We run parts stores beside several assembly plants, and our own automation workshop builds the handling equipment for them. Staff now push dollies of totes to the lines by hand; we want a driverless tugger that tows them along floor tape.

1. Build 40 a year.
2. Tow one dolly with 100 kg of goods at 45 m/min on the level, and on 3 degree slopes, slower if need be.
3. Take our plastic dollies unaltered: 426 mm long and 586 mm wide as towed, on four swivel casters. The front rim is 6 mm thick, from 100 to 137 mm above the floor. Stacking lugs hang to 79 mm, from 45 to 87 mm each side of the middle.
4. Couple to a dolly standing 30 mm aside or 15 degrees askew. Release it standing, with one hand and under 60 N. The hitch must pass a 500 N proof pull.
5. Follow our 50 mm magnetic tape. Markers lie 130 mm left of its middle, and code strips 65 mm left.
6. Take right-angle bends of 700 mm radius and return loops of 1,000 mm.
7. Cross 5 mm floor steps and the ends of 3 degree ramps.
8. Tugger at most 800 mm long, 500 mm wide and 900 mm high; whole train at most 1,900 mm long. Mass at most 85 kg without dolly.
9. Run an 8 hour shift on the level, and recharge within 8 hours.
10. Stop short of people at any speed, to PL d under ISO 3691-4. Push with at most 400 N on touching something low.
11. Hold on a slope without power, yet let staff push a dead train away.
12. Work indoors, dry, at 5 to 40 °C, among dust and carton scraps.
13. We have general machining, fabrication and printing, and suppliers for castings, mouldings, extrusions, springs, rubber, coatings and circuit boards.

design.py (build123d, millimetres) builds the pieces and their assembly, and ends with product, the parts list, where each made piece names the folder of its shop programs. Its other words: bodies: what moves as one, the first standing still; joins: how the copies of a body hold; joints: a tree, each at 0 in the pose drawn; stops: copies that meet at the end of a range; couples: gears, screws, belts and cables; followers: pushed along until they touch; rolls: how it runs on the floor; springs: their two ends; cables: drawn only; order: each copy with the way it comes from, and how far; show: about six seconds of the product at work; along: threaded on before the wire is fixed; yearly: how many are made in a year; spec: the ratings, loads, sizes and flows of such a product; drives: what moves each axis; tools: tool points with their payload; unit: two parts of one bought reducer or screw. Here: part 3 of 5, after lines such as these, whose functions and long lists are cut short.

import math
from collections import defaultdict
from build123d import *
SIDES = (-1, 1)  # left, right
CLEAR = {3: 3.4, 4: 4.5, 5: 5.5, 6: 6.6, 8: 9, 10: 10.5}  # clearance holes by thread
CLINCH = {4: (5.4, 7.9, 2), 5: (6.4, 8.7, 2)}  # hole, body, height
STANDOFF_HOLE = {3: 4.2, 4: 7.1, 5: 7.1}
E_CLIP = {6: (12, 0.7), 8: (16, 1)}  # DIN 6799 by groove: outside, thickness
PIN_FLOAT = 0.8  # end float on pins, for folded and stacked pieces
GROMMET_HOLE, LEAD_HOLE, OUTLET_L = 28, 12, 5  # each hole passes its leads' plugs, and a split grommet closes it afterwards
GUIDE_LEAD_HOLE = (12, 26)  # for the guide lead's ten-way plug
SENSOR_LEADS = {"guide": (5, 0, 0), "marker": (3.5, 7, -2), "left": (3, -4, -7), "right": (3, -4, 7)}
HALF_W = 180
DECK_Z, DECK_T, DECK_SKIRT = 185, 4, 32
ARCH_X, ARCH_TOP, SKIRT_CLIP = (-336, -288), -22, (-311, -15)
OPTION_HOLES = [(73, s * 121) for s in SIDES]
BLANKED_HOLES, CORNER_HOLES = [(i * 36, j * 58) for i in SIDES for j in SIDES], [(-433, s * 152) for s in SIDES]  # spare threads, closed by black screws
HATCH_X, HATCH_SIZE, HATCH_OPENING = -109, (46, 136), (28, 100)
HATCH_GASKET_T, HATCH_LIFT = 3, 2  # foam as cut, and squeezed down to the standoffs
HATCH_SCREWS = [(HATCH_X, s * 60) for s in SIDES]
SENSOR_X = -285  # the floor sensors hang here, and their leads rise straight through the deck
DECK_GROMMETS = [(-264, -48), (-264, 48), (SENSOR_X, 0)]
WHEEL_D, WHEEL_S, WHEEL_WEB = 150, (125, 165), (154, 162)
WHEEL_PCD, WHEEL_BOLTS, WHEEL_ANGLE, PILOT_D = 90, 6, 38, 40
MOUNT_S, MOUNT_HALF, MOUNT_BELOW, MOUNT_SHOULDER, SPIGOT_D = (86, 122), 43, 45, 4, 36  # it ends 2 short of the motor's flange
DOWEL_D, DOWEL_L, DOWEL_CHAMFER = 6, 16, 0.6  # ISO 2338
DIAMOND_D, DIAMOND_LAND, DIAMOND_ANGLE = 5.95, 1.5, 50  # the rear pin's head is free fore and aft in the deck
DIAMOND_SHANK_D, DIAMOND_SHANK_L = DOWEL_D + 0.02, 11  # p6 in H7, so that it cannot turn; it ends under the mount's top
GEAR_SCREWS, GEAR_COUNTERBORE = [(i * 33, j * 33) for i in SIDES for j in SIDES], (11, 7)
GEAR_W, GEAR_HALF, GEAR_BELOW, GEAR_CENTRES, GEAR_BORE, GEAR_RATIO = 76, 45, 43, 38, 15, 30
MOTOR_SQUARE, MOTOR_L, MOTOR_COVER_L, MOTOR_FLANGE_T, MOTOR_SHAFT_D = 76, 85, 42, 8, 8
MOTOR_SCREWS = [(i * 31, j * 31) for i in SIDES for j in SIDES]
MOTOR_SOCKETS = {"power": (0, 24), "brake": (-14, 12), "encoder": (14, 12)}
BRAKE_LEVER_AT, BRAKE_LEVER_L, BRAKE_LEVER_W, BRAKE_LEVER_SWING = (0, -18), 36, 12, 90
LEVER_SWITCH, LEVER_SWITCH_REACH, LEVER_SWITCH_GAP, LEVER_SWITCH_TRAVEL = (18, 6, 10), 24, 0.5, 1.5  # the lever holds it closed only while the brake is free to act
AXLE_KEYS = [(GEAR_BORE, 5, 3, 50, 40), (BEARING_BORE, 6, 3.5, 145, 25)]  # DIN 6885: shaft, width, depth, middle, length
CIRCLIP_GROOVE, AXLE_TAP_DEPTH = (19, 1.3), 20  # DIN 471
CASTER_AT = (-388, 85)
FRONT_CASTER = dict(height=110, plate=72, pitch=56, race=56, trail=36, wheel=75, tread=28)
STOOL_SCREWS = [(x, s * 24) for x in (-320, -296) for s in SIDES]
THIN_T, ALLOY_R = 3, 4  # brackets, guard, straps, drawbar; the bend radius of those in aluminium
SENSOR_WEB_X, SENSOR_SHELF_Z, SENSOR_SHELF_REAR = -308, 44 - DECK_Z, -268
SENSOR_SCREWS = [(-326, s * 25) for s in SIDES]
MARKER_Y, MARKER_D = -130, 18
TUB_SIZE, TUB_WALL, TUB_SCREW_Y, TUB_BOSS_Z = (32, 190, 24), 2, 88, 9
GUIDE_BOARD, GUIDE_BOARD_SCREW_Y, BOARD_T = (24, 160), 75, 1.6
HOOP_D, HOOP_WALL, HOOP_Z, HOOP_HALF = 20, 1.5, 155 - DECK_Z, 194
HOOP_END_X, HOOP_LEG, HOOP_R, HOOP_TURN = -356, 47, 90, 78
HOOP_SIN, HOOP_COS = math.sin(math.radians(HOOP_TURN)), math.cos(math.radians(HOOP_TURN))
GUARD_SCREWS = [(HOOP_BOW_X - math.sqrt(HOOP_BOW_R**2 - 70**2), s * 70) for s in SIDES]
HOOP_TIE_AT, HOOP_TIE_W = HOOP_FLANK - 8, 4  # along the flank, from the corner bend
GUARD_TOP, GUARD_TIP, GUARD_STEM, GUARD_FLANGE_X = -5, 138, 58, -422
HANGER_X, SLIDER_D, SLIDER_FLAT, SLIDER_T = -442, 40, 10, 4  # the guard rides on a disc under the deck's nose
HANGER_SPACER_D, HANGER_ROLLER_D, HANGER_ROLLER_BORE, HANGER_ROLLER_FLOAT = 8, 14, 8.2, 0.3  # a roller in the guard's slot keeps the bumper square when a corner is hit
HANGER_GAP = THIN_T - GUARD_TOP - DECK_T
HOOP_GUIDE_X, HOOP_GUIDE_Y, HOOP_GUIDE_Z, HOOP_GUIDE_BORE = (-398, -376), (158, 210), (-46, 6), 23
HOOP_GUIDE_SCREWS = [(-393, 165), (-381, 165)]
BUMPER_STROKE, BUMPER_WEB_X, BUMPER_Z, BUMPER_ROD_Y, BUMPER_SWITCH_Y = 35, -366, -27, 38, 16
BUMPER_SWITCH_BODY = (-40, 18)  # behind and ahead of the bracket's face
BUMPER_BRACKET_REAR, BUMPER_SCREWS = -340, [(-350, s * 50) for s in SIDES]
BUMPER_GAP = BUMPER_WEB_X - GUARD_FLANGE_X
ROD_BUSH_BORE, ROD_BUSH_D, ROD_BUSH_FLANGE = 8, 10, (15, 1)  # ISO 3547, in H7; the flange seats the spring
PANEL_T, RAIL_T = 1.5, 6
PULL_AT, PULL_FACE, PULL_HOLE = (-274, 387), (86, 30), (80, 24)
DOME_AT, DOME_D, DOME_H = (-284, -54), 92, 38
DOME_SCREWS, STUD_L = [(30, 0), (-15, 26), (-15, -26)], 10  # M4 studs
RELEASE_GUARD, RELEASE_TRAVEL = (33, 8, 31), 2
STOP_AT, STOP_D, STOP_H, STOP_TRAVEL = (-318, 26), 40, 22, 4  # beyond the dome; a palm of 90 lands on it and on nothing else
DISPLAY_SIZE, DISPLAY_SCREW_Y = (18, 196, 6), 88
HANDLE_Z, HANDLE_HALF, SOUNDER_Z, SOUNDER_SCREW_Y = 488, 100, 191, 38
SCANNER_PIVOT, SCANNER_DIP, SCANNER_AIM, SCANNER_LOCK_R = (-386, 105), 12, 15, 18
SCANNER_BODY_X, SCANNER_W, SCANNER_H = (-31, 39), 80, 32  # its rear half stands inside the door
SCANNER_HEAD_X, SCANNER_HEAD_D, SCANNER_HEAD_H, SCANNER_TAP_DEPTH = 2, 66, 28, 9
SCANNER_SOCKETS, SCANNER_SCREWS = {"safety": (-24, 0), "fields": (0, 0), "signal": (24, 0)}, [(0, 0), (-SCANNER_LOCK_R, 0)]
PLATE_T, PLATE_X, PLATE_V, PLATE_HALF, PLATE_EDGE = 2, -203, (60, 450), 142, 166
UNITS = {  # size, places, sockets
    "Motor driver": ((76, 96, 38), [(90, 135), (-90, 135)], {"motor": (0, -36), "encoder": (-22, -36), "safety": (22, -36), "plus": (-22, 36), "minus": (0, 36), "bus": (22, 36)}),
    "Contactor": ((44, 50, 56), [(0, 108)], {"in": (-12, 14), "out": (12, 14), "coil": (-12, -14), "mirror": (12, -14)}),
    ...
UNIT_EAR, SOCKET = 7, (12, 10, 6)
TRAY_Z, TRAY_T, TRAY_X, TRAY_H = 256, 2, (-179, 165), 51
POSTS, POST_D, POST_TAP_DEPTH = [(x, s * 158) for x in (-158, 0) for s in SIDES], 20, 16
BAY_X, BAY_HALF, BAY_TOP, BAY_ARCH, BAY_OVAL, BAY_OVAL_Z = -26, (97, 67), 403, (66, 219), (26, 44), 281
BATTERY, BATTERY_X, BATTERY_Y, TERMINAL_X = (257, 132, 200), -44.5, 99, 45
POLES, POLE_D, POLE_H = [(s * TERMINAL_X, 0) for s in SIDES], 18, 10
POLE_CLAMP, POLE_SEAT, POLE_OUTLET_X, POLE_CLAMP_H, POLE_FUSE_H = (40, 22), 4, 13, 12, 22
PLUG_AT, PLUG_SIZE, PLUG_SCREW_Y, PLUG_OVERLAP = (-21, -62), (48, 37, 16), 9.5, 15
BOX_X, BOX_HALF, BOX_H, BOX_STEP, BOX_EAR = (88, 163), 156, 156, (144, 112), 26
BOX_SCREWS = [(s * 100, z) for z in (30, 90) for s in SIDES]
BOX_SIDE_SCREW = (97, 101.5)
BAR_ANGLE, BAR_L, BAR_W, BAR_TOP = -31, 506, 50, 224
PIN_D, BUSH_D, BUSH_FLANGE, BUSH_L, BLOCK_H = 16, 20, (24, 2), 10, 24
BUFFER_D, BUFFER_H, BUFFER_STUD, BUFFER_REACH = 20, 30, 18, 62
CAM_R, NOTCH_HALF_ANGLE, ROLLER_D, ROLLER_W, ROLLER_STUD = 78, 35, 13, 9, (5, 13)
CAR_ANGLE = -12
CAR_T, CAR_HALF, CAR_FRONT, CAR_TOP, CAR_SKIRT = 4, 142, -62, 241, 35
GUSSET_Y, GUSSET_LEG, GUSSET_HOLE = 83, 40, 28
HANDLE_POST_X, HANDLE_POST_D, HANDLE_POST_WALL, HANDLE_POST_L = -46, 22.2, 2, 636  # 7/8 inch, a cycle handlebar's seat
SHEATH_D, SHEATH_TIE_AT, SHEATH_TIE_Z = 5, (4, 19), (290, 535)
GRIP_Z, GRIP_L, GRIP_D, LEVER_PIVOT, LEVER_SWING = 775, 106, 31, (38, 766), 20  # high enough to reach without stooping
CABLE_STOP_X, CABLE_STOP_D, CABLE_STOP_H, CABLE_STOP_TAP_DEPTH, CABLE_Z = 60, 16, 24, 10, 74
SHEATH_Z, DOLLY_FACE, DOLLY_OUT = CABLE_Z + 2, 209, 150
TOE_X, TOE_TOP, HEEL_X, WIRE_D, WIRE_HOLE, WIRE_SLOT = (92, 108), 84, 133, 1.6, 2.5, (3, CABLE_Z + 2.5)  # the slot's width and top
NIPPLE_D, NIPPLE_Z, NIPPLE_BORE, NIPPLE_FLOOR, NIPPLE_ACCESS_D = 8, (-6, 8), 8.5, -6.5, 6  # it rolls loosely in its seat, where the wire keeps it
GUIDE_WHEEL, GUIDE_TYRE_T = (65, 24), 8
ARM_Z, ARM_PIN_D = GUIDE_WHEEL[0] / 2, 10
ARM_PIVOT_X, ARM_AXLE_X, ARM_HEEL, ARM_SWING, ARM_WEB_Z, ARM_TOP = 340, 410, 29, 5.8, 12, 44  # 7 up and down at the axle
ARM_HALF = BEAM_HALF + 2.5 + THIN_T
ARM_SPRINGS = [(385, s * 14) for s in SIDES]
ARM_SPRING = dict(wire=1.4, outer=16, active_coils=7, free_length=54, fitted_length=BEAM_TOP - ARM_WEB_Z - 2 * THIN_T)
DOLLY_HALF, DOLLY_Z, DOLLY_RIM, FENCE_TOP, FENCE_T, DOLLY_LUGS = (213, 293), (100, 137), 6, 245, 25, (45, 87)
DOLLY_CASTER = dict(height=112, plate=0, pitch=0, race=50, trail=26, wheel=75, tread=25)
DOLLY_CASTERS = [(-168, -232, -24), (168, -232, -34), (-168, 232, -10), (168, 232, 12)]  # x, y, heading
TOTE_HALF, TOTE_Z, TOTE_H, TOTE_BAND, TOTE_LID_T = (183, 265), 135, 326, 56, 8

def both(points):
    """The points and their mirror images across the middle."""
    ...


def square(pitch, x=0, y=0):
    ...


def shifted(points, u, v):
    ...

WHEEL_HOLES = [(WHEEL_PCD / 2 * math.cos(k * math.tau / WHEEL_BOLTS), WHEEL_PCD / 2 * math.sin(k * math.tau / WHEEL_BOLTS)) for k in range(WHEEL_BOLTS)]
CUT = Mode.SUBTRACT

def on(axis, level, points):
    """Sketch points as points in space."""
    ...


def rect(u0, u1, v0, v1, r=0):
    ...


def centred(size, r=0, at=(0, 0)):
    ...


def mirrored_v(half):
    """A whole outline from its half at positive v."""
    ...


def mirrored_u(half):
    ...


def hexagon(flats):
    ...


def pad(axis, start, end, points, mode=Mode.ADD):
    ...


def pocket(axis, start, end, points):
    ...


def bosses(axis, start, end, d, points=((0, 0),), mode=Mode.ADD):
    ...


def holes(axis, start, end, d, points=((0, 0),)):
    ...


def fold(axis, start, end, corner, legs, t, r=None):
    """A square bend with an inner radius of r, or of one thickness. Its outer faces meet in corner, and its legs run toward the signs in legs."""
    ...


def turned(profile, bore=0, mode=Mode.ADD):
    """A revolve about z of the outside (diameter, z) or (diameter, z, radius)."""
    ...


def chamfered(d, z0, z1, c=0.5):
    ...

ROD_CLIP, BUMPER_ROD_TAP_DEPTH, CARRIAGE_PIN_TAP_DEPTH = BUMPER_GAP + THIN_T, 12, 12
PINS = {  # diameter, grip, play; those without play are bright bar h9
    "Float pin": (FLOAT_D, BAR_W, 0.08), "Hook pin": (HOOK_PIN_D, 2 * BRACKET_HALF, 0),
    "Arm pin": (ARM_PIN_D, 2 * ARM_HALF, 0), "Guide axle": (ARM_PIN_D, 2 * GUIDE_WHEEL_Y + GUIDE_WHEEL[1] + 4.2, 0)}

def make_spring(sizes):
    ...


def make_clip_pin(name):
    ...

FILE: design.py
def make_guide_arm():
    t, b, front, rear = THIN_T, 2 * THIN_T, ARM_PIVOT_X - ARM_HEEL, ARM_AXLE_X + 12
    with BuildPart() as arm:
        pad("z", ARM_WEB_Z, ARM_WEB_Z + t, rect(front, rear, b - ARM_HALF, ARM_HALF - b))
        for s in SIDES:
            fold("x", front, rear, (s * ARM_HALF, ARM_WEB_Z), (-s, 1), t)
            pad("y", s * ARM_HALF, s * (ARM_HALF - t), [(front, ARM_WEB_Z + b), (rear, ARM_WEB_Z + b), (rear, ARM_TOP, 8), (front, ARM_TOP, 8)])
        holes("y", -ARM_HALF, ARM_HALF, ARM_PIN_D + 0.3, [(ARM_PIVOT_X, ARM_Z), (ARM_AXLE_X, ARM_Z)])
        holes("z", ARM_WEB_Z, ARM_WEB_Z + t, CLEAR[6], ARM_SPRINGS)
    return arm.part


def make_arm_pin():
    return make_clip_pin("Arm pin")


def make_guide_axle():
    return make_clip_pin("Guide axle")


def make_arm_spring():
    return make_spring(ARM_SPRING)


# ---------------------------------------------------------------- Standard parts

HEX_FLATS = {3: 5.5, 4: 7, 5: 8, 6: 10, 8: 13, 10: 16}
KEY_FLATS = {3: 2, 4: 2.5, 5: 3, 6: 4, 8: 5}


def shank(d, length):
    c = min(0.12 * d, 0.6)
    return [(d - 2 * c, -length), (d, c - length), (d, 0)]


def make_cap_screw(d, length):
    head = {4: 7, 5: 8.5, 6: 10, 8: 13}[d]
    with BuildPart() as screw:
        turned(shank(d, length) + [(head, 0), (head, 0.9 * d), (0.9 * head, d)])
        pocket("z", 0.45 * d, d, hexagon(d - 1))
    return screw.part


def make_button_screw(d, length):
    head, high = {3: 5.7, 4: 7.6, 5: 9.5, 6: 10.5, 8: 14}[d], 0.55 * d
    with BuildPart() as screw:
        turned(shank(d, length) + [(head, 0), (head, 0.15 * high), (0.9 * head, 0.4 * high), (0.45 * head, high)])
        pocket("z", 0.4 * high, high, hexagon(KEY_FLATS[d] * 0.9))
    return screw.part


def make_countersunk_screw(d, length):
    with BuildPart() as screw:
        turned(shank(d, length)[:2] + [(d, -0.62 * d), (2.24 * d, 0)])
        pocket("z", -0.44 * d, 0, hexagon(KEY_FLATS[d]))
    return screw.part


def make_hex_bolt(d, length):
    with BuildPart() as bolt:
        turned(shank(d, length))
        pad("z", 0, {6: 4, 8: 5.3}[d], hexagon(HEX_FLATS[d]))
    return bolt.part


def make_tapping_screw(d, length):
    with BuildPart() as screw:
        turned(shank(d, length) + [(5.6, 0), (5.6, 1.1), (3.2, 2.4)])
    return screw.part


def make_lock_nut(d):
    high = {4: 3.2, 5: 4.7, 6: 5.2, 8: 6.8, 10: 8.4}[d]
    with BuildPart() as nut:
        pad("z", 0, high, hexagon(HEX_FLATS[d]))
        turned([(0.94 * HEX_FLATS[d], high), (0.8 * HEX_FLATS[d], high + max(0.3 * d, 1.8 * (d == 4)))])
        holes("z", 0, 2 * high, d)
    return nut.part


def make_panel_nut(d, flats, high):
    with BuildPart() as nut:
        pad("z", 0, high, hexagon(flats))
        holes("z", 0, high, d)
    return nut.part


def make_ring(bore, outside, high):
    with BuildPart() as ring:
        turned([(outside, 0), (outside, high)], bore)
    return ring.part


def make_clinch_nut(d):
    hole, body, high = CLINCH[d]
    with BuildPart() as nut:
        turned([(hole, -0.9), (hole, 0), (body, 0), (body, high)], d)
    return nut.part


def make_standoff(d, length):
    return make_ring(d, STANDOFF_HOLE[d], length)


def make_stud(d, length):
    with BuildPart() as stud:
        turned([(d, 0), (d, length - 0.6), (d - 1.2, length)])
    return stud.part


def make_dowel(d, length):
    with BuildPart() as dowel:
        turned(chamfered(d, 0, length, DOWEL_CHAMFER))
    return dowel.part


def make_diamond_pin():
    """A locating pin whose head bears only on two lands, toward -y and +y."""
    slope = math.tan(math.radians(DIAMOND_ANGLE / 2))
    tip = (math.sqrt(DIAMOND_D**2 - DIAMOND_LAND**2) + DIAMOND_LAND / slope) / 2
    with BuildPart() as pin:
        turned(chamfered(DIAMOND_D, 0, DOWEL_L, DOWEL_CHAMFER))
        pad("z", DIAMOND_SHANK_L, DOWEL_L, mirrored_v([(tip * slope, 0), (0, tip), (-tip * slope, 0)]), Mode.INTERSECT)
        turned([(DIAMOND_SHANK_D - 2 * DOWEL_CHAMFER, 0), (DIAMOND_SHANK_D, DOWEL_CHAMFER), (DIAMOND_SHANK_D, DIAMOND_SHANK_L)])
    return pin.part


def make_e_clip(groove):
    outside, t = E_CLIP[groove]
    with BuildPart() as clip:
        turned([(outside, 0), (outside, t)], groove)
        pocket("z", 0, t, [(0, 0), (outside, -outside / 2), (outside, outside / 2)])
    return clip.part


def make_circlip():
    with BuildPart() as clip:
        turned([(24.2, 0), (24.2, 1.2)], CIRCLIP_GROOVE[0])
        pocket("z", 0, 1.2, rect(0, 20, -1, 1))
    return clip.part


def make_key(k):
    _, width, _, _, length = AXLE_KEYS[k]
    with BuildPart() as key:
        pad("x", 0, width, centred((width, length), width / 2))
    return key.part


def make_bush():
    with BuildPart() as bush:
        turned([(BUSH_D - 0.6, -BUSH_L), (BUSH_D + 0.05, 0.5 - BUSH_L), (BUSH_D + 0.05, 0), (BUSH_FLANGE[0], 0), (BUSH_FLANGE[0], BUSH_FLANGE[1])], PIN_D + 0.02)
    return bush.part


def make_rod_bush():
    with BuildPart() as bush:
        turned([(ROD_BUSH_D - 0.6, -THIN_T), (ROD_BUSH_D + 0.04, 0.5 - THIN_T), (ROD_BUSH_D + 0.04, 0), (ROD_BUSH_FLANGE[0], 0), ROD_BUSH_FLANGE], ROD_BUSH_BORE + 0.04)
    return bush.part


def make_grommet(hole, sheet, leads=None):
    with BuildPart() as grommet:
        turned([(hole - 1, -sheet - 2), (hole + 1.6, -sheet), (hole, -sheet), (hole, 0), (hole + 4, 0), (hole + 4, 1.2)])
        for d, *at in leads.values() if leads else [(hole - 5, 0, 0)]:
            holes("z", -sheet - 2, 2, d, [at])
    return grommet.part


def make_guide_grommet():
    width, length = GUIDE_LEAD_HOLE
    with BuildPart() as grommet:
        for start, end, more in ((-THIN_T - 1, -THIN_T, 1.6), (-THIN_T, 0, 0), (0, 1.2, 4)):
            pad("z", start, end, centred((width + more, length + more), (width + more) / 2))
        holes("z", -THIN_T - 1, 2, SENSOR_LEADS["guide"][0])
    return grommet.part


def make_cable_clip():
    """Its lead runs along x."""
    with BuildPart() as clip:
        pad("z", 0, 1, centred((10, 12), 1))
        pad("x", -3, 3, mirrored_u([(3.2, 0.5), (3.2, 6, 3)]))
        holes("x", -3, 3, 3.8, [(0, 3)])
    return clip.part


def make_cable_tie():
    """Round the post and the sheath."""
    with BuildPart() as tie:
        for more, mode in ((1.2, Mode.ADD), (0, CUT)):
            with BuildSketch() as loop:
                with BuildLine():
                    CenterArc((0, 0), HANDLE_POST_D / 2 + more, 0, 360)
                    CenterArc(SHEATH_TIE_AT, SHEATH_D / 2 + more, 0, 360)
                make_hull()
            extrude(loop.sketch, amount=4, mode=mode)
        pad("z", 0, 4, rect(-HANDLE_POST_D / 2 - 5, -HANDLE_POST_D / 2 - 0.2, -5, 0, 1))
    return tie.part


def make_hoop_tie():
    with BuildPart() as tie:
        turned([(HOOP_D + 2.4, 0), (HOOP_D + 2.4, HOOP_TIE_W)], HOOP_D)
        pad("z", 0, HOOP_TIE_W, rect(HOOP_D / 2 + 0.2, HOOP_D / 2 + 4, -2.5, 2.5, 1))
    return tie.part


def make_roller_stud():
    """z = 0 is its shoulder."""
    with BuildPart() as stud:
        turned(shank(*ROLLER_STUD) + [(ROLLER_D - 3, 0), (ROLLER_D - 3, 0.9), (ROLLER_D - 7, 0.9), (ROLLER_D - 7, ROLLER_W - 0.9), (ROLLER_D - 3, ROLLER_W - 0.9), (ROLLER_D - 3, ROLLER_W + 1)])
    return stud.part


def make_roller():
    with BuildPart() as roller:
        turned(chamfered(ROLLER_D, 1, ROLLER_W + 1, 0.3), ROLLER_D - 6.9)
        holes("z", ROLLER_W - 1, ROLLER_W + 1, ROLLER_D - 2.8)
    return roller.part


def make_buffer():
    with BuildPart() as buffer:
        turned(shank(6, BUFFER_STUD) + [(BUFFER_D, 0), (BUFFER_D, BUFFER_H, 2)])
    return buffer.part


def make_tube_plug():
    with BuildPart() as plug:
        turned([(HOOP_D - 2 * HOOP_WALL - 1, -10), (HOOP_D - 2 * HOOP_WALL + 0.1, -9), (HOOP_D - 2 * HOOP_WALL + 0.1, 0), (HOOP_D, 0), (HOOP_D, 2, 1)])
    return plug.part


def make_gusset():
    """x along the floor, z up the wall."""
    with BuildPart() as gusset:
        pad("y", -10, 10, [(4, 0), (GUSSET_LEG, 0), (GUSSET_LEG, 4), (4, GUSSET_LEG), (0, GUSSET_LEG), (0, 4)])
        pocket("y", -7.5, 7.5, [(6, 4), (GUSSET_LEG, 4), (4, GUSSET_LEG), (4, 6)])
        holes("z", 0, 4, CLEAR[6], [(GUSSET_HOLE, 0)])
        holes("x", 0, 4, CLEAR[6], [(0, GUSSET_HOLE)])
    return gusset.part


# ---------------------------------------------------------------- Bought drive units

WORM_WHEEL_D, WORM_D, HOLLOW_SHAFT_D = 56, 18, 25


def make_gear_case():
    """z along the axle from its middle, y up; the motor's face looks along -x."""
    half = GEAR_W / 2
    with BuildPart() as case:
        pad("z", -half, half, rect(-GEAR_HALF, GEAR_HALF, -GEAR_BELOW, GEAR_CENTRES + MOTOR_SQUARE / 2, 5))
        bosses("z", -half - 2, half + 2, SPIGOT_D - 0.04)
        for s in SIDES:
            holes("z", s * half, s * (half + 2), SPIGOT_D - 6)
            holes("z", s * half, s * (half - 14), 6, GEAR_SCREWS)
        holes("z", -half, half, HOLLOW_SHAFT_D + 0.1)
        holes("z", -11, 11, WORM_WHEEL_D + 4)
        holes("x", -GEAR_HALF, 32, WORM_D + 0.2, [(GEAR_CENTRES, 0)])
        holes("x", -GEAR_HALF, 3 - GEAR_HALF, 50, [(GEAR_CENTRES, 0)])
        holes("x", -GEAR_HALF, 12 - GEAR_HALF, 5, shifted(MOTOR_SCREWS, GEAR_CENTRES, 0))
    return case.part


def make_gear_output():
    d, width, depth = AXLE_KEYS[0][:3]
    with BuildPart() as output:
        bosses("z", -GEAR_W / 2, GEAR_W / 2, HOLLOW_SHAFT_D)
        bosses("z", -10.8, 10.8, WORM_WHEEL_D)
        holes("z", -GEAR_W, GEAR_W, GEAR_BORE)
        pocket("z", -GEAR_W, GEAR_W, rect(0, d / 2 - depth + width + 0.3, -width / 2, width / 2))
    return output.part


def shaft_section(play=0):
    """The motor shaft's end, with its flat."""
    r = MOTOR_SHAFT_D / 2 + play
    return [(r - 1, -r, 1), (r - 1, r, 1), (-r, r, r), (-r, -r, r)]


def make_gear_worm():
    """z from the motor's face toward the motor."""
    with BuildPart() as worm:
        turned([(WORM_D, -76.8), (WORM_D, -3)])
        pocket("z", -26, 0, shaft_section(0.02))
    return worm.part


def motor_section(inset=0):
    a, c = MOTOR_SQUARE / 2 - inset, MOTOR_SQUARE / 2 - 13 - inset
    return [(a, -c), (a, c), (c, c, 5), (c, a), (-c, a), (-c, c, 5), (-a, c), (-a, -c), (-c, -c, 5), (-c, -a), (c, -a), (c, -c, 5)]


def make_motor_stator():
    with BuildPart() as stator:
        pad("z", 0, MOTOR_FLANGE_T, centred((MOTOR_SQUARE,) * 2, 4))
        pad("z", MOTOR_FLANGE_T, MOTOR_L, motor_section())
        bosses("z", -2.5, 0, 49.96)
        holes("z", -3, MOTOR_L, MOTOR_SHAFT_D + 2.1)
        holes("z", 14, MOTOR_L - 12, 41)
        holes("z", 0, MOTOR_FLANGE_T, CLEAR[5], MOTOR_SCREWS)
    return stator.part


def make_motor_rotor():
    with BuildPart() as rotor:
        turned([(MOTOR_SHAFT_D + 2, -3), (MOTOR_SHAFT_D + 2, 14.2), (40, 14.2), (40, MOTOR_L - 12.2), (MOTOR_SHAFT_D + 2, MOTOR_L - 12.2), (MOTOR_SHAFT_D + 2, MOTOR_L + 36)])
        pad("z", -25, -3, shaft_section())
    return rotor.part


def make_brake_coil():
    with BuildPart() as coil:
        turned([(56, MOTOR_L), (56, MOTOR_L + 24)], 14)
        holes("z", MOTOR_L + 2, MOTOR_L + 7, 48)
    return coil.part


def make_brake_disc():
    with BuildPart() as disc:
        turned([(46, MOTOR_L + 2.2), (46, MOTOR_L + 6.8)], MOTOR_SHAFT_D + 2)
    return disc.part


def make_encoder():
    with BuildPart() as encoder:
        turned([(38, MOTOR_L + 24), (38, MOTOR_L + 37)], MOTOR_SHAFT_D + 2.2)
    return encoder.part


def make_motor_cover():
    end = MOTOR_L + MOTOR_COVER_L
    with BuildPart() as cover:
        pad("z", MOTOR_L, end, motor_section())
        holes("z", MOTOR_L, end - 3, 62)
        bosses("z", end, end + 6, 11, MOTOR_SOCKETS.values())
        bosses("z", end, end + 4.2, 6, [BRAKE_LEVER_AT])
        bosses("z", end + 4.2, end + 6, 10, [BRAKE_LEVER_AT])
    return cover.part


def make_brake_lever():
    with BuildPart() as lever:
        pad("z", 0.1, 4.1, mirrored_v([(-BRAKE_LEVER_W / 2, BRAKE_LEVER_W / 2, 5), (BRAKE_LEVER_L, BRAKE_LEVER_W / 2, 3)]))
        holes("z", 0, 5, 6.1)
    return lever.part


def make_lever_switch():
    """z runs from its face toward the lever."""
    with BuildPart() as switch:
        pad("z", -LEVER_SWITCH[2], 0, centred(LEVER_SWITCH[:2], 1))
        holes("z", -2 * LEVER_SWITCH_TRAVEL - 0.2, 0, 2.6)
    return switch.part


def make_lever_plunger():
    with BuildPart() as plunger:
        turned([(2.5, -2 * LEVER_SWITCH_TRAVEL), (2.5, LEVER_SWITCH_GAP, 0.8)])
    return plunger.part


def make_wheel_core():
    inner, outer = WHEEL_S
    with BuildPart() as core:
        turned([(WHEEL_D - 26, inner), (WHEEL_D - 26, outer)], PILOT_D)
        holes("z", inner, WHEEL_WEB[0], WHEEL_D - 36)
        turned([(WHEEL_D - 40, WHEEL_WEB[1]), (WHEEL_D - 34, outer)], 56, CUT)
        holes("z", *WHEEL_WEB, CLEAR[6], WHEEL_HOLES)
    return core.part


def make_tyre():
    with BuildPart() as tyre:
        turned([(WHEEL_D, WHEEL_S[0], 5), (WHEEL_D, WHEEL_S[1], 5)], WHEEL_D - 26)
    return tyre.part


# ---------------------------------------------------------------- Bought casters: origin on the floor under the swivel


def kingpin(c, x=0, y=0):
    bosses("z", c["height"] - 9, c["height"], c["race"], [(x, y)])
    bosses("z", c["height"] - 15.2, c["height"] - 9, 10, [(x, y)])
    bosses("z", c["height"] - 17, c["height"] - 15.2, 16, [(x, y)])


def make_caster_plate(c):
    with BuildPart() as plate:
        pad("z", c["height"] - 3, c["height"], centred((c["plate"],) * 2, 5))
        holes("z", 0, c["height"], CLEAR[6], square(c["pitch"]))
        kingpin(c)
    return plate.part


def make_caster_fork(c, sprung=False):
    top, axle, r, inner = c["height"] - 9.1, (c["trail"], c["wheel"] / 2), c["race"] / 2, c["tread"] / 2 + 1.5
    with BuildPart() as fork:
        bosses("z", top - 6, top, c["race"])
        holes("z", top - 6, top, 10.1)
        for s in SIDES:
            if sprung:  # the leg carries a swing arm, which a rubber spring backs
                pad("y", s * inner, s * (inner + 3), [(-22, top - 3), (20, top - 3), (4, axle[1] + 26, 4), (22, axle[1] + 16, 3), (20, axle[1] - 10, 3), (-6, axle[1] - 20, 8), (-26, axle[1] + 6, 12)])
                pad("y", s * inner, s * (inner + 5), [(14, axle[1] + 15, 2), (axle[0] + 13, axle[1] + 7, 6), (axle[0] + 13, axle[1] - 7, 6), (14, axle[1] - 13, 2)])
                bosses("y", s * inner, s * (inner + 6), 9, [(-10, axle[1] + 2), (-8, top - 22)])
                bosses("y", s * inner, s * (inner + 5), 5, [(-6, axle[1] - 12)])
                pocket("y", s * (inner + 2), s * (inner + 5), rect(21, 23, axle[1] - 16, axle[1] + 16))  # the seam between leg and arm
            else:
                pad("y", s * inner, s * (inner + 2.5), [(6 - r, top - 3), (r - 4, top - 3), (axle[0] + 10, axle[1] - 9, 7), (axle[0] - 8, axle[1] - 9, 7)])
            bosses("y", s * inner, s * (inner + 7), 12, [axle])
        bosses("y", -inner, inner, 8, [axle])
    return fork.part


def make_small_wheel(d, tread, bore, hub, edge=6):
    """z along its axle."""
    with BuildPart() as wheel:
        half = [(22, hub / 2), (22, tread / 2 - 4), (d - 24, tread / 2 - 4), (d - 20, tread / 2), (d, tread / 2, edge)]
        turned([(p[0], -p[1], *p[2:]) for p in half] + half[::-1], bore)
    return wheel.part


def make_caster_wheel(c):
    return make_small_wheel(c["wheel"], c["tread"], 8.1, c["tread"] + 2.6)


def make_guide_wheel():
    d, tread = GUIDE_WHEEL
    return make_small_wheel(d - 2 * GUIDE_TYRE_T, tread, ARM_PIN_D + 0.1, tread, 0)


def make_guide_tyre():
    d, tread = GUIDE_WHEEL
    with BuildPart() as tyre:
        turned([(d, -tread / 2, 5), (d, tread / 2, 5)], d - 2 * GUIDE_TYRE_T)
    return tyre.part


# ---------------------------------------------------------------- Bought electrics and fittings: z = 0 is the face they are fixed to


def lead_outlet():
    """The sleeve that takes a unit's lead through the panel."""
    bosses("z", -OUTLET_L, 0, LEAD_HOLE - 1)


def make_unit(name):
    (width, height, depth), _, sockets = UNITS[name]
    with BuildPart() as unit:
        pad("z", 0, 3, centred((width, height + 4 * UNIT_EAR), 3))
        pad("z", 3, depth, centred((width, height), 2))
        holes("z", 0, 3, CLEAR[4], both([(0, height / 2 + UNIT_EAR)]))
        for at in sockets.values():  # keyed sockets and shrouded terminals
            pad("z", depth, depth + SOCKET[2], centred(SOCKET, 0, at))
    return unit.part


def make_dome_light():
    with BuildPart() as dome:
        with BuildSketch(Plane.XZ):
            with BuildLine():
                Polyline((0, DOME_H), (0, 0), (DOME_D / 2 + 3, 0), (DOME_D / 2 + 3, 4), (DOME_D / 2 - 3, 6))
                TangentArc((0, DOME_H), (DOME_D / 2 - 3, 6), tangent=(1, 0))
            make_face()
        revolve(axis=Axis.Z)
        bosses("z", -STUD_L, 0, 4, DOME_SCREWS)
        lead_outlet()
    return dome.part


def make_antenna():
    with BuildPart() as antenna:
        turned([(6.35, -11), (6.35, 0), (14, 0), (14, 10), (11, 14), (10, 112, 3)])
    return antenna.part


def make_call_antenna():
    with BuildPart() as antenna:
        turned([(6.35, -11), (6.35, 0), (16, 0), (15, 36), (7, 66, 2)])
    return antenna.part


def make_stop_switch():
    with BuildPart() as switch:
        turned([(20, -42), (20, -16), (22, -16), (22, 0), (30, 0), (28, 8)])
        holes("z", -STOP_TRAVEL - 0.5, 8, 18.2)
    return switch.part


def make_stop_mushroom():
    with BuildPart() as mushroom:
        turned([(18, 0), (18, STOP_H - 9), (STOP_D, STOP_H - 9), (STOP_D, STOP_H, 6)])
    return mushroom.part


def make_release_switch():
    """Frees the brakes while it is held; the loop keeps goods and elbows off it, and a finger goes under it."""
    length, width, height = RELEASE_GUARD
    with BuildPart() as switch:
        turned([(14, -30), (14, -12), (16, -12), (16, 0), (22, 0), (21, 4)])
        pad("y", -width / 2, width / 2, mirrored_u([(length / 2, 0), (length / 2, height, 8)]))
        pocket("y", -width / 2, width / 2, mirrored_u([(length / 2 - 3, 4), (length / 2 - 3, height - 3, 5)]))
        holes("z", -RELEASE_TRAVEL - 0.5, 4, 13.2)
    return switch.part


def make_release_button():
    with BuildPart() as button:
        turned([(13, 0), (13, 9, 2)])
    return button.part


def make_start_button():
    with BuildPart() as button:
        turned([(14, -30), (14, -12), (16, -12), (16, 0), (22, 0), (21, 3), (16, 3), (16, 5, 1)])
    return button.part


def make_status_display():
    with BuildPart() as display:
        pad("z", 0, DISPLAY_SIZE[2], centred(DISPLAY_SIZE, 2))
        pocket("z", DISPLAY_SIZE[2] - 0.5, DISPLAY_SIZE[2], centred((DISPLAY_SIZE[0] - 5, DISPLAY_SIZE[1] - 30), 1))
        bosses("z", -STUD_L, 0, 4, both([(0, DISPLAY_SCREW_Y)]))
        lead_outlet()
    return display.part


def make_side_pull():
    with BuildPart() as pull:
        pad("z", 0, 1.5, centred(PULL_FACE, 3))
        pad("z", -12, 0, centred((PULL_HOLE[0] - 0.2, PULL_HOLE[1] - 0.2), 2))
        for s in SIDES:
            pad("x", -20, 20, [(s * (PULL_HOLE[1] / 2 - 0.2), -PANEL_T - 0.05), (s * (PULL_HOLE[1] / 2 + 0.5), -PANEL_T - 0.05), (s * (PULL_HOLE[1] / 2 - 0.2), -6)])
        pocket("z", -10.5, 1.5, centred((PULL_HOLE[0] - 3, PULL_HOLE[1] - 3), 2))
    return pull.part


def make_door_handle():
    with BuildPart() as handle:
        pad("x", -7, 7, mirrored_u([(HANDLE_HALF + 7, 24, 12), (HANDLE_HALF + 7, 0), (HANDLE_HALF - 7, 0), (HANDLE_HALF - 7, 17, 6)]))
        holes("z", 0, 10, 4, both([(0, HANDLE_HALF)]))
    return handle.part


def make_sounder():
    with BuildPart() as sounder:
        pad("z", 0, 27, centred((50, 100), 6))
        for x in (-15, -5, 5, 15):
            pocket("z", 25, 27, centred((4, 60), 2, (x, 0)))
        holes("z", 0, 10, 4, both([(0, SOUNDER_SCREW_Y)]))
        lead_outlet()
    return sounder.part


def make_obstacle_sensor():
    """Head down. It scans parallel to its base."""
    (front, rear), half, top, end = SCANNER_BODY_X, SCANNER_W / 2, SCANNER_H / 2, -SCANNER_H / 2 - SCANNER_HEAD_H
    with BuildPart() as sensor:
        pad("y", -half, half, [(front, -top), (rear, -top), (rear, top, 2), (front + 10, top, 3)])
        pad("z", -top, top, mirrored_v([(front, half, 9), (rear, half, 3)]), Mode.INTERSECT)
        with Locations((SCANNER_HEAD_X, 0, end)):
            Cone(SCANNER_HEAD_D / 2 - 3, SCANNER_HEAD_D / 2 - 0.5, SCANNER_HEAD_H, align=(Align.CENTER, Align.CENTER, Align.MIN))
        bosses("z", end, end + 4, SCANNER_HEAD_D - 2, [(SCANNER_HEAD_X, 0)])
        bosses("x", rear, rear + OUTLET_L, 11, SCANNER_SOCKETS.values())
        for s in SIDES:
            holes("y", s * half, s * (half - SCANNER_TAP_DEPTH), 4, SCANNER_SCREWS)
    return sensor.part


def make_marker_sensor():
    with BuildPart() as sensor:
        turned([(MARKER_D - 2, -27), (MARKER_D, -26), (MARKER_D, 36), (MARKER_D - 2, 36), (MARKER_D - 2, 46), (8, 50), (7, 58)])
    return sensor.part


def make_bumper_switch():
    """z runs forward from the bracket's front face."""
    rear, front = BUMPER_SWITCH_BODY
    with BuildPart() as switch:
        turned([(8, rear - 6), (8, rear), (12, rear), (12, front)])
        holes("z", -BUMPER_STROKE - 1, front, 7.1)
    return switch.part


def make_switch_plunger():
    with BuildPart() as plunger:
        turned([(7, 0), (7, BUMPER_GAP, 2)])
    return plunger.part

def make_main_switch():
    width, height = BAY_OVAL
    with BuildPart() as switch:
        pad("z", 0, 2, centred((width + 4, height + 4), width / 2 + 2))
        pad("z", -30, 0, centred((width - 0.2, height - 0.2), width / 2 - 0.1))
        for s in SIDES:
            pad("y", -6, 6, [(s * (width / 2 - 0.2), -TRAY_T - 0.05), (s * (width / 2 + 0.5), -TRAY_T - 0.05), (s * (width / 2 - 0.2), -7)])
        pocket("z", -4, 2, centred((width - 3, 24), 2))
    return switch.part


def make_switch_rocker():
    with BuildPart() as rocker:
        pad("x", -7, 7, [(-11, -4), (11, -4), (11, 6), (0, 3), (-11, 2.5)])
    return rocker.part


def make_battery():
    length, width, height = BATTERY
    with BuildPart() as battery:
        pad("z", 0, height - 16, centred((length - 3, width - 3), 5))
        pad("z", height - 16, height, centred((length, width), 6))
        chamfer(battery.faces().sort_by(Axis.Z)[-1].edges(), 2.5)
        bosses("z", height, height + POLE_H, POLE_D, POLES)
        holes("z", height, height + POLE_H, 6, POLES)
    return battery.part


def make_pole_clamp(height):
    """z = 0 is the pole's top. Its leads leave on both sides of its screw."""
    with BuildPart() as clamp:
        pad("z", 1 - POLE_H, height, centred(POLE_CLAMP, 4))
        holes("z", -POLE_H, 0, POLE_D + 0.5)
        holes("z", 0, height, CLEAR[6])
        holes("z", POLE_SEAT, height, 12)
    return clamp.part


def make_plug_half():
    """Both halves are alike, and one lies on its back. The leads come in at -x."""
    (length, width, height), step = PLUG_SIZE, PLUG_SIZE[0] / 2 - PLUG_OVERLAP
    with BuildPart() as plug:
        pad("y", -width / 2, width / 2, [(-length / 2, 3), (8 - length / 2, 0), (length / 2, 0), (length / 2, height / 2 - 0.1), (step, height / 2 - 0.1), (step, height), (8 - length / 2, height), (-length / 2, height - 3)])
        holes("z", 0, height, CLEAR[4], both([(0, PLUG_SCREW_Y)]))
        holes("z", 7, height, 12, both([(0, PLUG_SCREW_Y)]))
    return plug.part


# The main leads pass through the charger's terminals; its fifth socket tells the safety relay that the cord is in
CHARGER_SOCKETS = {"plus in": (126, -71), "minus in": (126, -53), "plus": (126, -16), "cord": (126, 0), "minus": (126, 16)}


def make_charger():
    (front, rear), (step_x, step_z), half = BOX_X, BOX_STEP, BOX_HALF - TRAY_T - 0.5
    with BuildPart() as charger:
        pad("y", -half, half, [(front, TRAY_T), (rear - 8, TRAY_T), (rear - TRAY_T, 8), (rear - TRAY_T, step_z), (step_x, step_z + 6), (step_x, BOX_H, 6), (front, BOX_H, 3)])
        for s in SIDES:
            pocket("z", 0, BOX_H, [(rear - 6, s * half), (rear, s * half), (rear, s * (half - 6))])
        bosses("z", BOX_H, BOX_H + 5, 12, CHARGER_SOCKETS.values())
        bosses("x", step_x - 2, step_x + 10, 24, [(0, step_z + 25)])  # charge socket
        holes("x", step_x, step_x + 10, 17, [(0, step_z + 25)])
        holes("x", rear - 12, rear, 4, BOX_SCREWS)
        bosses("y", -half - 0.5, half + 0.5, 10, [BOX_SIDE_SCREW])
        for s in SIDES:
            holes("y", s * BOX_HALF, s * (BOX_HALF - 12), 4, [BOX_SIDE_SCREW])
    return charger.part


# ---------------------------------------------------------------- Bought cycle parts: z from the floor, about the post


def make_grip():
    with BuildPart() as grip:
        turned([(GRIP_D - 3, GRIP_Z), (GRIP_D + 1, GRIP_Z + 60, 400), (GRIP_D - 1, GRIP_Z + GRIP_L, 6)])
        holes("z", GRIP_Z, CAR_TOP + HANDLE_POST_L, HANDLE_POST_D - 0.6)
    return grip.part


LEVER_OUTLET, LEVER_NIPPLE, ADJUSTER_HEAD = (54, 733), (61, 761), 16


def make_lever_bracket():
    (x, z), (out_x, out_z) = LEVER_PIVOT, LEVER_OUTLET
    with BuildPart() as bracket:
        bosses("z", GRIP_Z - 17, GRIP_Z - 1, 30)
        pad("y", -7, 7, [(10, z - 8), (x - 6, z - 9, 8), (out_x - 5, out_z + 1), (out_x + 5, out_z - 1), (x + 30, z - 10, 10), (x + 30, z + 2, 3), (x + 2, z + 8, 6), (10, z + 8)])
        pocket("y", -4.1, 4.1, rect(x - 10, x + 34, z - 6, z + 12))
        pocket("y", -1.2, 1.2, [(out_x - 2, out_z - 2), (out_x + 1, out_z - 2), (LEVER_NIPPLE[0] + 3, z), (LEVER_NIPPLE[0] - 2, z)])
        bosses("y", -7.5, 7.5, 5, [LEVER_PIVOT])
        holes("z", GRIP_Z - 30, GRIP_Z, HANDLE_POST_D)
    return bracket.part


def make_lever():
    x, z = LEVER_PIVOT
    with BuildPart() as lever:
        pad("y", -4, 4, [(x - 6, z - 5.5, 5), (x + 27, z - 6, 2), (x + 25, z + 6, 5), (x + 9, z + 22, 8), (x + 18, z + 58, 150), (x + 42, z + 95, 6), (x + 58, z + 98, 1.5), (x + 58, z + 102, 1.5), (x + 38, z + 101, 9), (x + 9, z + 60, 150),
                         (x - 3, z + 22, 10), (x + 2, z + 10, 3), (x - 6, z + 6, 4)])
        holes("y", -4, 4, 5.1, [LEVER_PIVOT])
    return lever.part


def make_cable_adjuster():
    """z runs forward from the cable stop's middle."""
    with BuildPart() as adjuster:
        ribs = [p for z in range(24, 56, 8) for p in ((10, z), (15, z + 4))]
        turned([(6, -CABLE_STOP_D / 2 - 4), (6, ADJUSTER_HEAD), (14, ADJUSTER_HEAD), (14, 20), *ribs, (8, 58)], WIRE_HOLE)
        holes("z", 20, 58, 5.2)
    return adjuster.part


def make_wire_nipple():
    """z = 0 is the wire."""
    with BuildPart() as nipple:
        turned(chamfered(NIPPLE_D, *NIPPLE_Z))
        holes("x", -NIPPLE_D, NIPPLE_D, WIRE_D + 0.4)
        pocket("z", NIPPLE_Z[1] - 3, NIPPLE_Z[1], hexagon(2.5))
    return nipple.part


# ---------------------------------------------------------------- The user's dolly and tote: origin on the floor under their middle


def dolly_fence(axis, face, half, lugs):
    """One of the four raised rails, with its hand hole, pockets and stacking lugs. face: its outer side."""
    s, (low, deck) = math.copysign(1, face), DOLLY_Z
    inner, skin, ear = face - s * FENCE_T, face - s * (FENCE_T - 4), half - 44
    pad(axis, face, inner, mirrored_u([(half + 22, deck - 4), (half + 22, deck), (half + 2, deck, 18), (half, FENCE_TOP, 4), (ear, FENCE_TOP, 3), (ear, FENCE_TOP - 20)]))
    pocket(axis, face, skin, rect(-ear - 4, ear + 4, deck - 12, deck + 30, 4))
    for k in SIDES:
        pocket(axis, face, skin, rect(k * (ear + 5), k * (half - 5), FENCE_TOP - 48, FENCE_TOP - 5, 2))
        for z in (deck + 36, deck + 61):
            pocket(axis, face, skin, rect(k * (ear - 32), k * ear, z, z + 21, 1))
        pad(axis, face, face - s * 22, rect(k * lugs[0], k * lugs[1], low - 21, low + 1))
    for z0, z1 in ((36, 57), (61, 82)) if axis == "x" else ((36, 82),):
        pocket(axis, face, skin, rect(36 - ear, ear - 36, deck + z0, deck + z1, 1))
    holes(axis, face, skin, 15, [(k * (half - 20), deck + 42) for k in SIDES])
    if axis == "x":
        pocket(axis, face, inner, rect(18 - ear, ear - 18, deck + 14, deck + 30, 4))
    else:  # the tow cord's pin, with its ribs and the drain below it
        pad(axis, face - s * 5, skin, mirrored_u([(8, deck + 35), (9, deck + 50, 6), (2, deck + 72, 1.5)]))
        pad(axis, face - s * 9, skin, rect(35 - ear, ear - 35, deck + 48, deck + 51))
        holes("z", deck - 16, deck - 12, 8, [(0, face - s * 13)])


def make_dolly():
    (hx, hy), (low, deck) = DOLLY_HALF, DOLLY_Z
    with BuildPart() as dolly:
        pad("z", low, deck, centred((2 * hx, 2 * hy), 22))
        pocket("z", low, deck - 16, centred((2 * (hx - DOLLY_RIM), 2 * (hy - DOLLY_RIM)), 16))
        pocket("z", TOTE_Z, deck, centred((2 * hx - 16, 2 * hy - 16), 14))
        for k in (-110, 0, 110):  # ribs
            pad("z", low + 6, deck - 15, rect(k - 2, k + 2, 3 - hy, hy - 3))
        for i in SIDES:
            for j in SIDES:
                pocket("z", deck - 12, deck, rect(i * (hx - 26), i * (hx - 8), j * 172, j * (hy - 40), 3))
                pocket("z", deck - 12, deck, rect(i * 142, i * (hx - 34), j * (hy - 26), j * (hy - 8), 3))
        for x, y, _ in DOLLY_CASTERS:
            bosses("z", DOLLY_CASTER["height"], deck - 15, DOLLY_CASTER["race"], [(x, y)])
            kingpin(DOLLY_CASTER, x, y)
        for s in SIDES:
            dolly_fence("y", s * hy, 112, (22, 64))
            dolly_fence("x", s * hx, 145, DOLLY_LUGS)
    return dolly.part


def make_tote():
    """z counts from its underside."""
    (hx, hy), top, band = TOTE_HALF, TOTE_H, TOTE_H - TOTE_BAND
    with BuildPart() as tote:
        pad("z", 0, 16, centred((2 * hx - 30, 2 * hy - 30), 12))
        pad("z", 16, 38, centred((2 * hx - 4, 2 * hy - 4), 20))
        pad("z", 38, band + 18, centred((2 * hx - 16, 2 * hy - 24), 8))
        for i in SIDES:
            for j in SIDES:
                pad("z", 38, band, rect(i * (hx - 20), i * (hx - 3), j * (hy - 22), j * (hy - 4), 6))
                for x in (hx - 30, hx - 58, hx - 70):
                    pad("z", 38, band, rect(i * x, i * (x + 6), j * (hy - 14), j * (hy - 3)))
                for z in (104, 184):  # the walls' seam steps aside at each catch
                    pocket("z", z, z + 30, rect(i * (hx - 21), i * (hx - 15), j * (hy - 12), j * hy))
                    pad("z", z + 2, z + 28, rect(i * (hx - 25), i * (hx - 18), j * (hy - 14), j * (hy - 3)))
        pad("z", band, top, centred((2 * hx, 2 * hy), 20))
        for s in SIDES:
            pocket("y", s * hy, s * (hy - 12), [(-75, band - 1), (75, band - 1), (75, band), (36, band + 14, 70), (-36, band + 14, 70), (-75, band)])  # hand hold
            pad("y", s * (hy - 13), s * (hy - 9), rect(-55, 55, band - 24, band - 8, 2))
            for x0, x1, drop in ((-96, -38, 14), (-33, 33, 17), (38, 96, 14)):  # lid latches
                pocket("y", s * hy, s * (hy - 9), rect(x0, x1, top - drop, top + 1))
            pad("x", s * (hx - 9), s * (hx - 4), rect(22 - hy, hy - 22, 140, 162))  # the long wall folds here
            for y in (-240, -205, -104, 0, 104, 205, 240):
                bosses("y", y - 13, y + 13, 11, [(s * (hx - 6), 153)])
            for j in SIDES:
                pocket("x", s * hx, s * (hx - 7), rect(j * 198, j * 228, top - 38, top + 1))
                for z in (100, 180):
                    pocket("x", s * hx, s * (hx - 7), rect(j * (hy - 18), j * (hy - 11), z, z + 24))
        pocket("z", 4, top, centred((2 * hx - 36, 2 * hy - 40), 8))
        pocket("z", top - TOTE_LID_T, top, centred((2 * hx - 20, 2 * hy - 22), 10))
    return tote.part


def make_tote_lid():
    """One leaf; z counts from its underside."""
    (hx, hy), t = TOTE_HALF, TOTE_LID_T
    with BuildPart() as lid:
        pad("z", 0, t, mirrored_v([(0.6, hy - 11.5), (hx - 10.5, hy - 11.5, 10)]))
        pocket("z", t - 1.5, t, rect(58, hx - 52, 34 - hy, hy - 34, 8))
        for y in range(-180, 181, 60):  # hinge knuckles
            pad("z", t, t + 2.5, rect(hx - 22, hx - 6, y - 20, y + 20, 3))
        for s in SIDES:
            pad("z", t, t + 4, rect(62, 102, s * (hy - 26), s * (hy - 14), 3))  # stacking stops
        holes("z", t - 3, t, 9, [(16, -170), (16, -60), (16, 50), (46, -100), (46, 10), (46, 120)])
    return lid.part


# ---------------------------------------------------------------- Places and order of assembly

FLOOR, DECK, TRAY = Location(), Pos(0, 0, DECK_Z), Pos(0, 0, TRAY_Z)
PLATE = DECK * Location(Plane((PLATE_X, 0, 0), (0, -1, 0), (-1, 0, 0)))
BAR = Rot(0, 0, BAR_ANGLE)
CAR = BAR * Pos(BAR_L, 0, 0) * Rot(0, 0, CAR_ANGLE)
SCANNER = DECK * Pos(SCANNER_PIVOT[0], 0, SCANNER_PIVOT[1]) * Rot(0, -SCANNER_DIP, 0)
TONGUE = BAR * Pos(BAR_L, 0, 0)
DOLLY = CAR * Pos(DOLLY_FACE + DOLLY_HALF[0], 0, 0)
UP, DOWN, FORE, AFT = (0, 0, 1), (0, 0, -1), (-1, 0, 0), (1, 0, 0)
ACROSS = Rot(90, 0, 0)  # lays a piece's z across the vehicle
SIDE_NAME = {-1: "left", 1: "right"}
PLACES, BODIES, JOINS, JOINTS = defaultdict(list), defaultdict(list, chassis=[]), [], []


def point(frame, *at):
    return [round(v, 3) for v in (frame * Pos(*at)).position]


def toward(frame, way):
    return [round(a - b, 6) for a, b in zip((frame * Pos(*way)).position, frame.position)]


def facing(at, way, x_way=None):
    return Location(Plane(at, x_dir=x_way, z_dir=way))


def place(piece, at, body="chassis"):
    PLACES[piece].append(at)
    BODIES[body].append(f"{piece}-{len(PLACES[piece])}")
    return BODIES[body][-1]


def step(names, frame=FLOOR, way=None, travel=None):
    return {"put": names, **({"from": toward(frame, way), "travel": travel} if way else {})}


def put(piece, frame, at=FLOOR, way=None, travel=None, body="chassis"):
    """One step: a piece at one place or several, which comes from that way."""
    return step([place(piece, frame * a, body) for a in (at if isinstance(at, list) else [at])], frame, way, travel)


def fasten(piece, frame, way, points, body="chassis", travel=None, aside=None):
    """One step: screws, nuts or washers on faces that look that way. aside: where they come from, if not along their axis all the way."""
    length = float(piece.rpartition("x")[2]) if " M" in piece and "x" in piece.rpartition(" M")[2] and "nut" not in piece else 14
    one = put(piece, frame, [facing(p, way) for p in points], way, travel or length + 6, body)
    return {"put": one["put"], "path": [[v * one["travel"] for v in one["from"]], toward(frame, aside)]} if aside else one


def bolt(screw, frame, way, axis, head, nut, points, body="chassis"):
    """Two steps: screws from that way, and their lock nuts."""
    return [fasten(screw, frame, way, on(axis, head, points), body), fasten(f"Lock nut M{screw.rpartition(' M')[2][0]}", frame, tuple(-v for v in way), on(axis, nut, points), body)]


def joined(how, first, *others):
    """Lists each copy of a step as joined to the others, and hands the step on."""
    JOINS.extend([name, other, how] for name in first["put"] for other in others)
    return first


def last(piece, back=0):
    return f"{piece}-{len(PLACES[piece]) - back}"


def group(name, steps, frame=FLOOR, way=None, travel=None, path=None):
    fitting = {"put": ["@" + name], "path": [toward(frame, move) for move in path]} if path else step(["@" + name], frame, way, travel)
    return [{"group": name, "steps": steps}, fitting]


def joint(name, kind, parent, frame, at, axis, **more):
    JOINTS.append({"name": name, "type": kind, "on": parent, "moves": name, "at": point(frame, *at), "axis": toward(frame, axis), **more})


def pinned(name, frame, at, body):
    """A cross pin, and then its two E-clips."""
    (d, grip, _), pin = PINS[name], frame * Pos(*at) * ACROSS
    clips = [Rot(turn, 0, 0) * Pos(0, 0, (grip + PIN_FLOAT) / 2 + 0.02) for turn in (0, 180)]
    return put(name, pin, FLOOR, UP, grip + 15, body), put(f"DIN E clip {d - 2}", pin * Rot(0, 0, 90), clips, FORE, 14, body)


def bushed(frame, block, body):
    return [joined("press", put("Flanged bush", frame, facing((0, 0, z), way), way, BUSH_L + 5, body), block) for z, way in ((BLOCK_H, UP), (0, DOWN))]


def castor(name, frame, c, parent, fork, wheel):
    """The fork and wheel of a caster, with their joints."""
    axle = (c["trail"], 0, c["wheel"] / 2)
    joint(f"{name} swivel", "hinge", parent, frame, (0, 0, c["height"]), UP)
    joint(f"{name} wheel", "hinge", f"{name} swivel", frame, axle, (0, 1, 0))
    return [place(fork, frame, f"{name} swivel"), place(wheel, frame * Pos(*axle) * ACROSS, f"{name} wheel")]


def fit_running_gear():
    steps = [put("Deck", DECK)]
    steps += [put("Tray post", DECK, [Pos(*p) for p in POSTS], UP, 20), fasten("Button screw M8x16", DECK, DOWN, on("z", -DECK_T, POSTS))]
    steps += [joined("snap", put("Motor grommet", DECK, [Pos(*p) for p in DECK_GROMMETS[:2]], UP, 15), "Deck-1"), put("Sensor grommet", DECK, Pos(*DECK_GROMMETS[2]), UP, 15), fasten("Button screw M4x6", DECK, UP, on("z", 0, OPTION_HOLES))]
    steps += [joined("press", put("Standoff M4x6", DECK, [Pos(*p, -DECK_T) for p in HATCH_SCREWS], DOWN, 15), "Deck-1"), put("Hatch gasket", DECK, Pos(HATCH_X, 0, 0), UP, 10),
              put("Hatch", DECK, Pos(HATCH_X, 0, HATCH_LIFT), UP, 10), fasten("Button screw M4x10", DECK, UP, on("z", HATCH_LIFT + CAR_T, HATCH_SCREWS))]
    steps += [fasten("Black screw M6x8", DECK, UP, on("z", 0, BLANKED_HOLES)), fasten("Black screw M6x8", DECK, DOWN, on("z", -DECK_T, CORNER_HOLES))]
    seats = [(BUMPER_WEB_X, s * BUMPER_ROD_Y, BUMPER_Z) for s in SIDES]
    steps += group("bumper bracket", [put("Bumper bracket", DECK), joined("press", fasten("Rod bush", DECK, FORE, seats), "Bumper bracket-1")], DECK, DOWN, 50)
    steps += bolt("Button screw M5x16", DECK, UP, "z", 0, -DECK_T - THIN_T, BUMPER_SCREWS)
    for s in SIDES:
        at, c = Pos(CASTER_AT[0], s * CASTER_AT[1], 0), FRONT_CASTER
        steps += [put("Caster stool", DECK, Pos(0, s * CASTER_AT[1], 0), DOWN, 30), fasten("Cap screw M6x10", DECK, UP, on("z", 0, shifted(STOOL_SCREWS, 0, s * CASTER_AT[1])))]
        steps += [step([place("Front caster plate", at), *castor(f"{SIDE_NAME[s]} front caster", at, c, "chassis", "Front caster fork", "Front caster wheel")], FLOOR, DOWN, 30)]
        steps += [fasten("Button screw M6x10", at, DOWN, on("z", c["height"] - 3, square(c["pitch"])))]
    tub, marker = DECK * Pos(SENSOR_X, 0, SENSOR_SHELF_Z - TUB_SIZE[2]), DECK * Pos(SENSOR_X, MARKER_Y, SENSOR_SHELF_Z)
    steps += group("floor sensors", [
        put("Sensor housing", tub), put("Guide board", tub, Pos(0, 0, TUB_BOSS_Z), UP, 20), fasten("Tapping screw", tub, UP, on("z", TUB_BOSS_Z + BOARD_T, both([(0, GUIDE_BOARD_SCREW_Y)]))),
        put("Sensor bracket", DECK, FLOOR, UP, 20), fasten("Tapping screw", tub, UP, on("z", TUB_SIZE[2] + THIN_T, both([(0, TUB_SCREW_Y)]))),
        put("Guide grommet", tub, Pos(0, 0, TUB_SIZE[2] + THIN_T), UP, 15), fasten("Lead grommet", DECK, AFT, [(SENSOR_WEB_X + THIN_T, s * BUMPER_SWITCH_Y, BUMPER_Z) for s in SIDES]),
        put("Marker sensor", marker, FLOOR, DOWN, 70), fasten("Panel nut M18", marker, DOWN, [(0, 0, 0)], travel=35), fasten("Panel nut M18", marker, UP, [(0, 0, THIN_T)], travel=65)], DECK, DOWN, 180)
    clip = put("Cable clip", DECK, facing((SKIRT_CLIP[0], -HALF_W, SKIRT_CLIP[1]), (0, -1, 0), AFT), (0, -1, 0), 15)
    return steps + [fasten("Button screw M4x8", DECK, DOWN, on("z", -DECK_T - THIN_T, SENSOR_SCREWS)), joined("glue", clip, "Deck-1")]  # self-adhesive


def fit_bumper():
    steps = []
    for s in SIDES:
        at, name = DECK * facing((BUMPER_WEB_X, s * BUMPER_SWITCH_Y, BUMPER_Z), FORE), f"{SIDE_NAME[s]} plunger"
        steps += [step([place("Bumper switch", at), place("Switch plunger", at, name)], DECK, FORE, 130), fasten("Thin nut M12", at, DOWN, [(0, 0, -THIN_T)], travel=46)]
        joint(name, "slide", "chassis", at, (0, 0, 0), DOWN, range=[0, BUMPER_STROKE])
        steps += [put("Hoop guide", DECK, Pos(sum(HOOP_GUIDE_X) / 2, 0, 0) * Rot(0, 0, 90 - 90 * s), UP, 50)]
    steps += [fasten("Button screw M4x10", DECK, UP, on("z", HOOP_GUIDE_Z[1], both(HOOP_GUIDE_SCREWS)))]
    rods = [(s * BUMPER_ROD_Y, BUMPER_Z) for s in SIDES]
    along = [facing(p, AFT) for p in on("x", GUARD_FLANGE_X, rods)]
    tie_x, tie_y = HOOP_END_X - HOOP_LEG - HOOP_R * HOOP_SIN - HOOP_TIE_AT * HOOP_COS, HOOP_HALF - HOOP_R * (1 - HOOP_COS) - HOOP_TIE_AT * HOOP_SIN
    steps += group("bumper", [
        put("Bumper hoop", DECK, Pos(0, 0, HOOP_Z), body="bumper"), joined("weld", fasten("Guard boss", DECK, UP, on("z", HOOP_Z - HOOP_D / 2, GUARD_SCREWS), "bumper", 40), "Bumper hoop-1"),  # TIG, through both walls
        joined("press", fasten("Tube plug", DECK, AFT, [(HOOP_END_X, s * HOOP_HALF, HOOP_Z) for s in SIDES], "bumper"), "Bumper hoop-1"),  # they hold by soft ribs
        joined("tie", put("Hoop tie", DECK, [facing((tie_x, s * tie_y, HOOP_Z), (-HOOP_COS, -s * HOOP_SIN, 0), DOWN) for s in SIDES], body="bumper"), "Bumper hoop-1") | {"in_place": "tied"},
        put("Front guard", DECK, FLOOR, UP, 50, "bumper"), fasten("Button screw M5x8", DECK, UP, on("z", GUARD_TOP, GUARD_SCREWS), "bumper"),
        put("Bumper rod", DECK, along, AFT, 30, "bumper"), fasten("Cap screw M5x12", DECK, FORE, on("x", GUARD_FLANGE_X - THIN_T, rods), "bumper"), put("Bumper spring", DECK, along, AFT, 70, "bumper")], DECK, FORE, 140)
    joint("bumper", "slide", "chassis", DECK, (GUARD_FLANGE_X, 0, BUMPER_Z), AFT, range=[0, BUMPER_STROKE])
    steps += [put("DIN E clip 6", DECK, [facing(p, AFT, UP) for p in on("x", GUARD_FLANGE_X + ROD_CLIP, rods)], DOWN, 25, "bumper")]
    hanger = (("Hanger spacer", 0), ("Hanger roller", HANGER_ROLLER_FLOAT), ("Bumper slider", HANGER_GAP), ("Button screw M4x12", HANGER_GAP + SLIDER_T))
    return steps + [put(piece, DECK, facing((HANGER_X, 0, -DECK_T - below), DOWN, AFT), DOWN, 40) for piece, below in hanger]
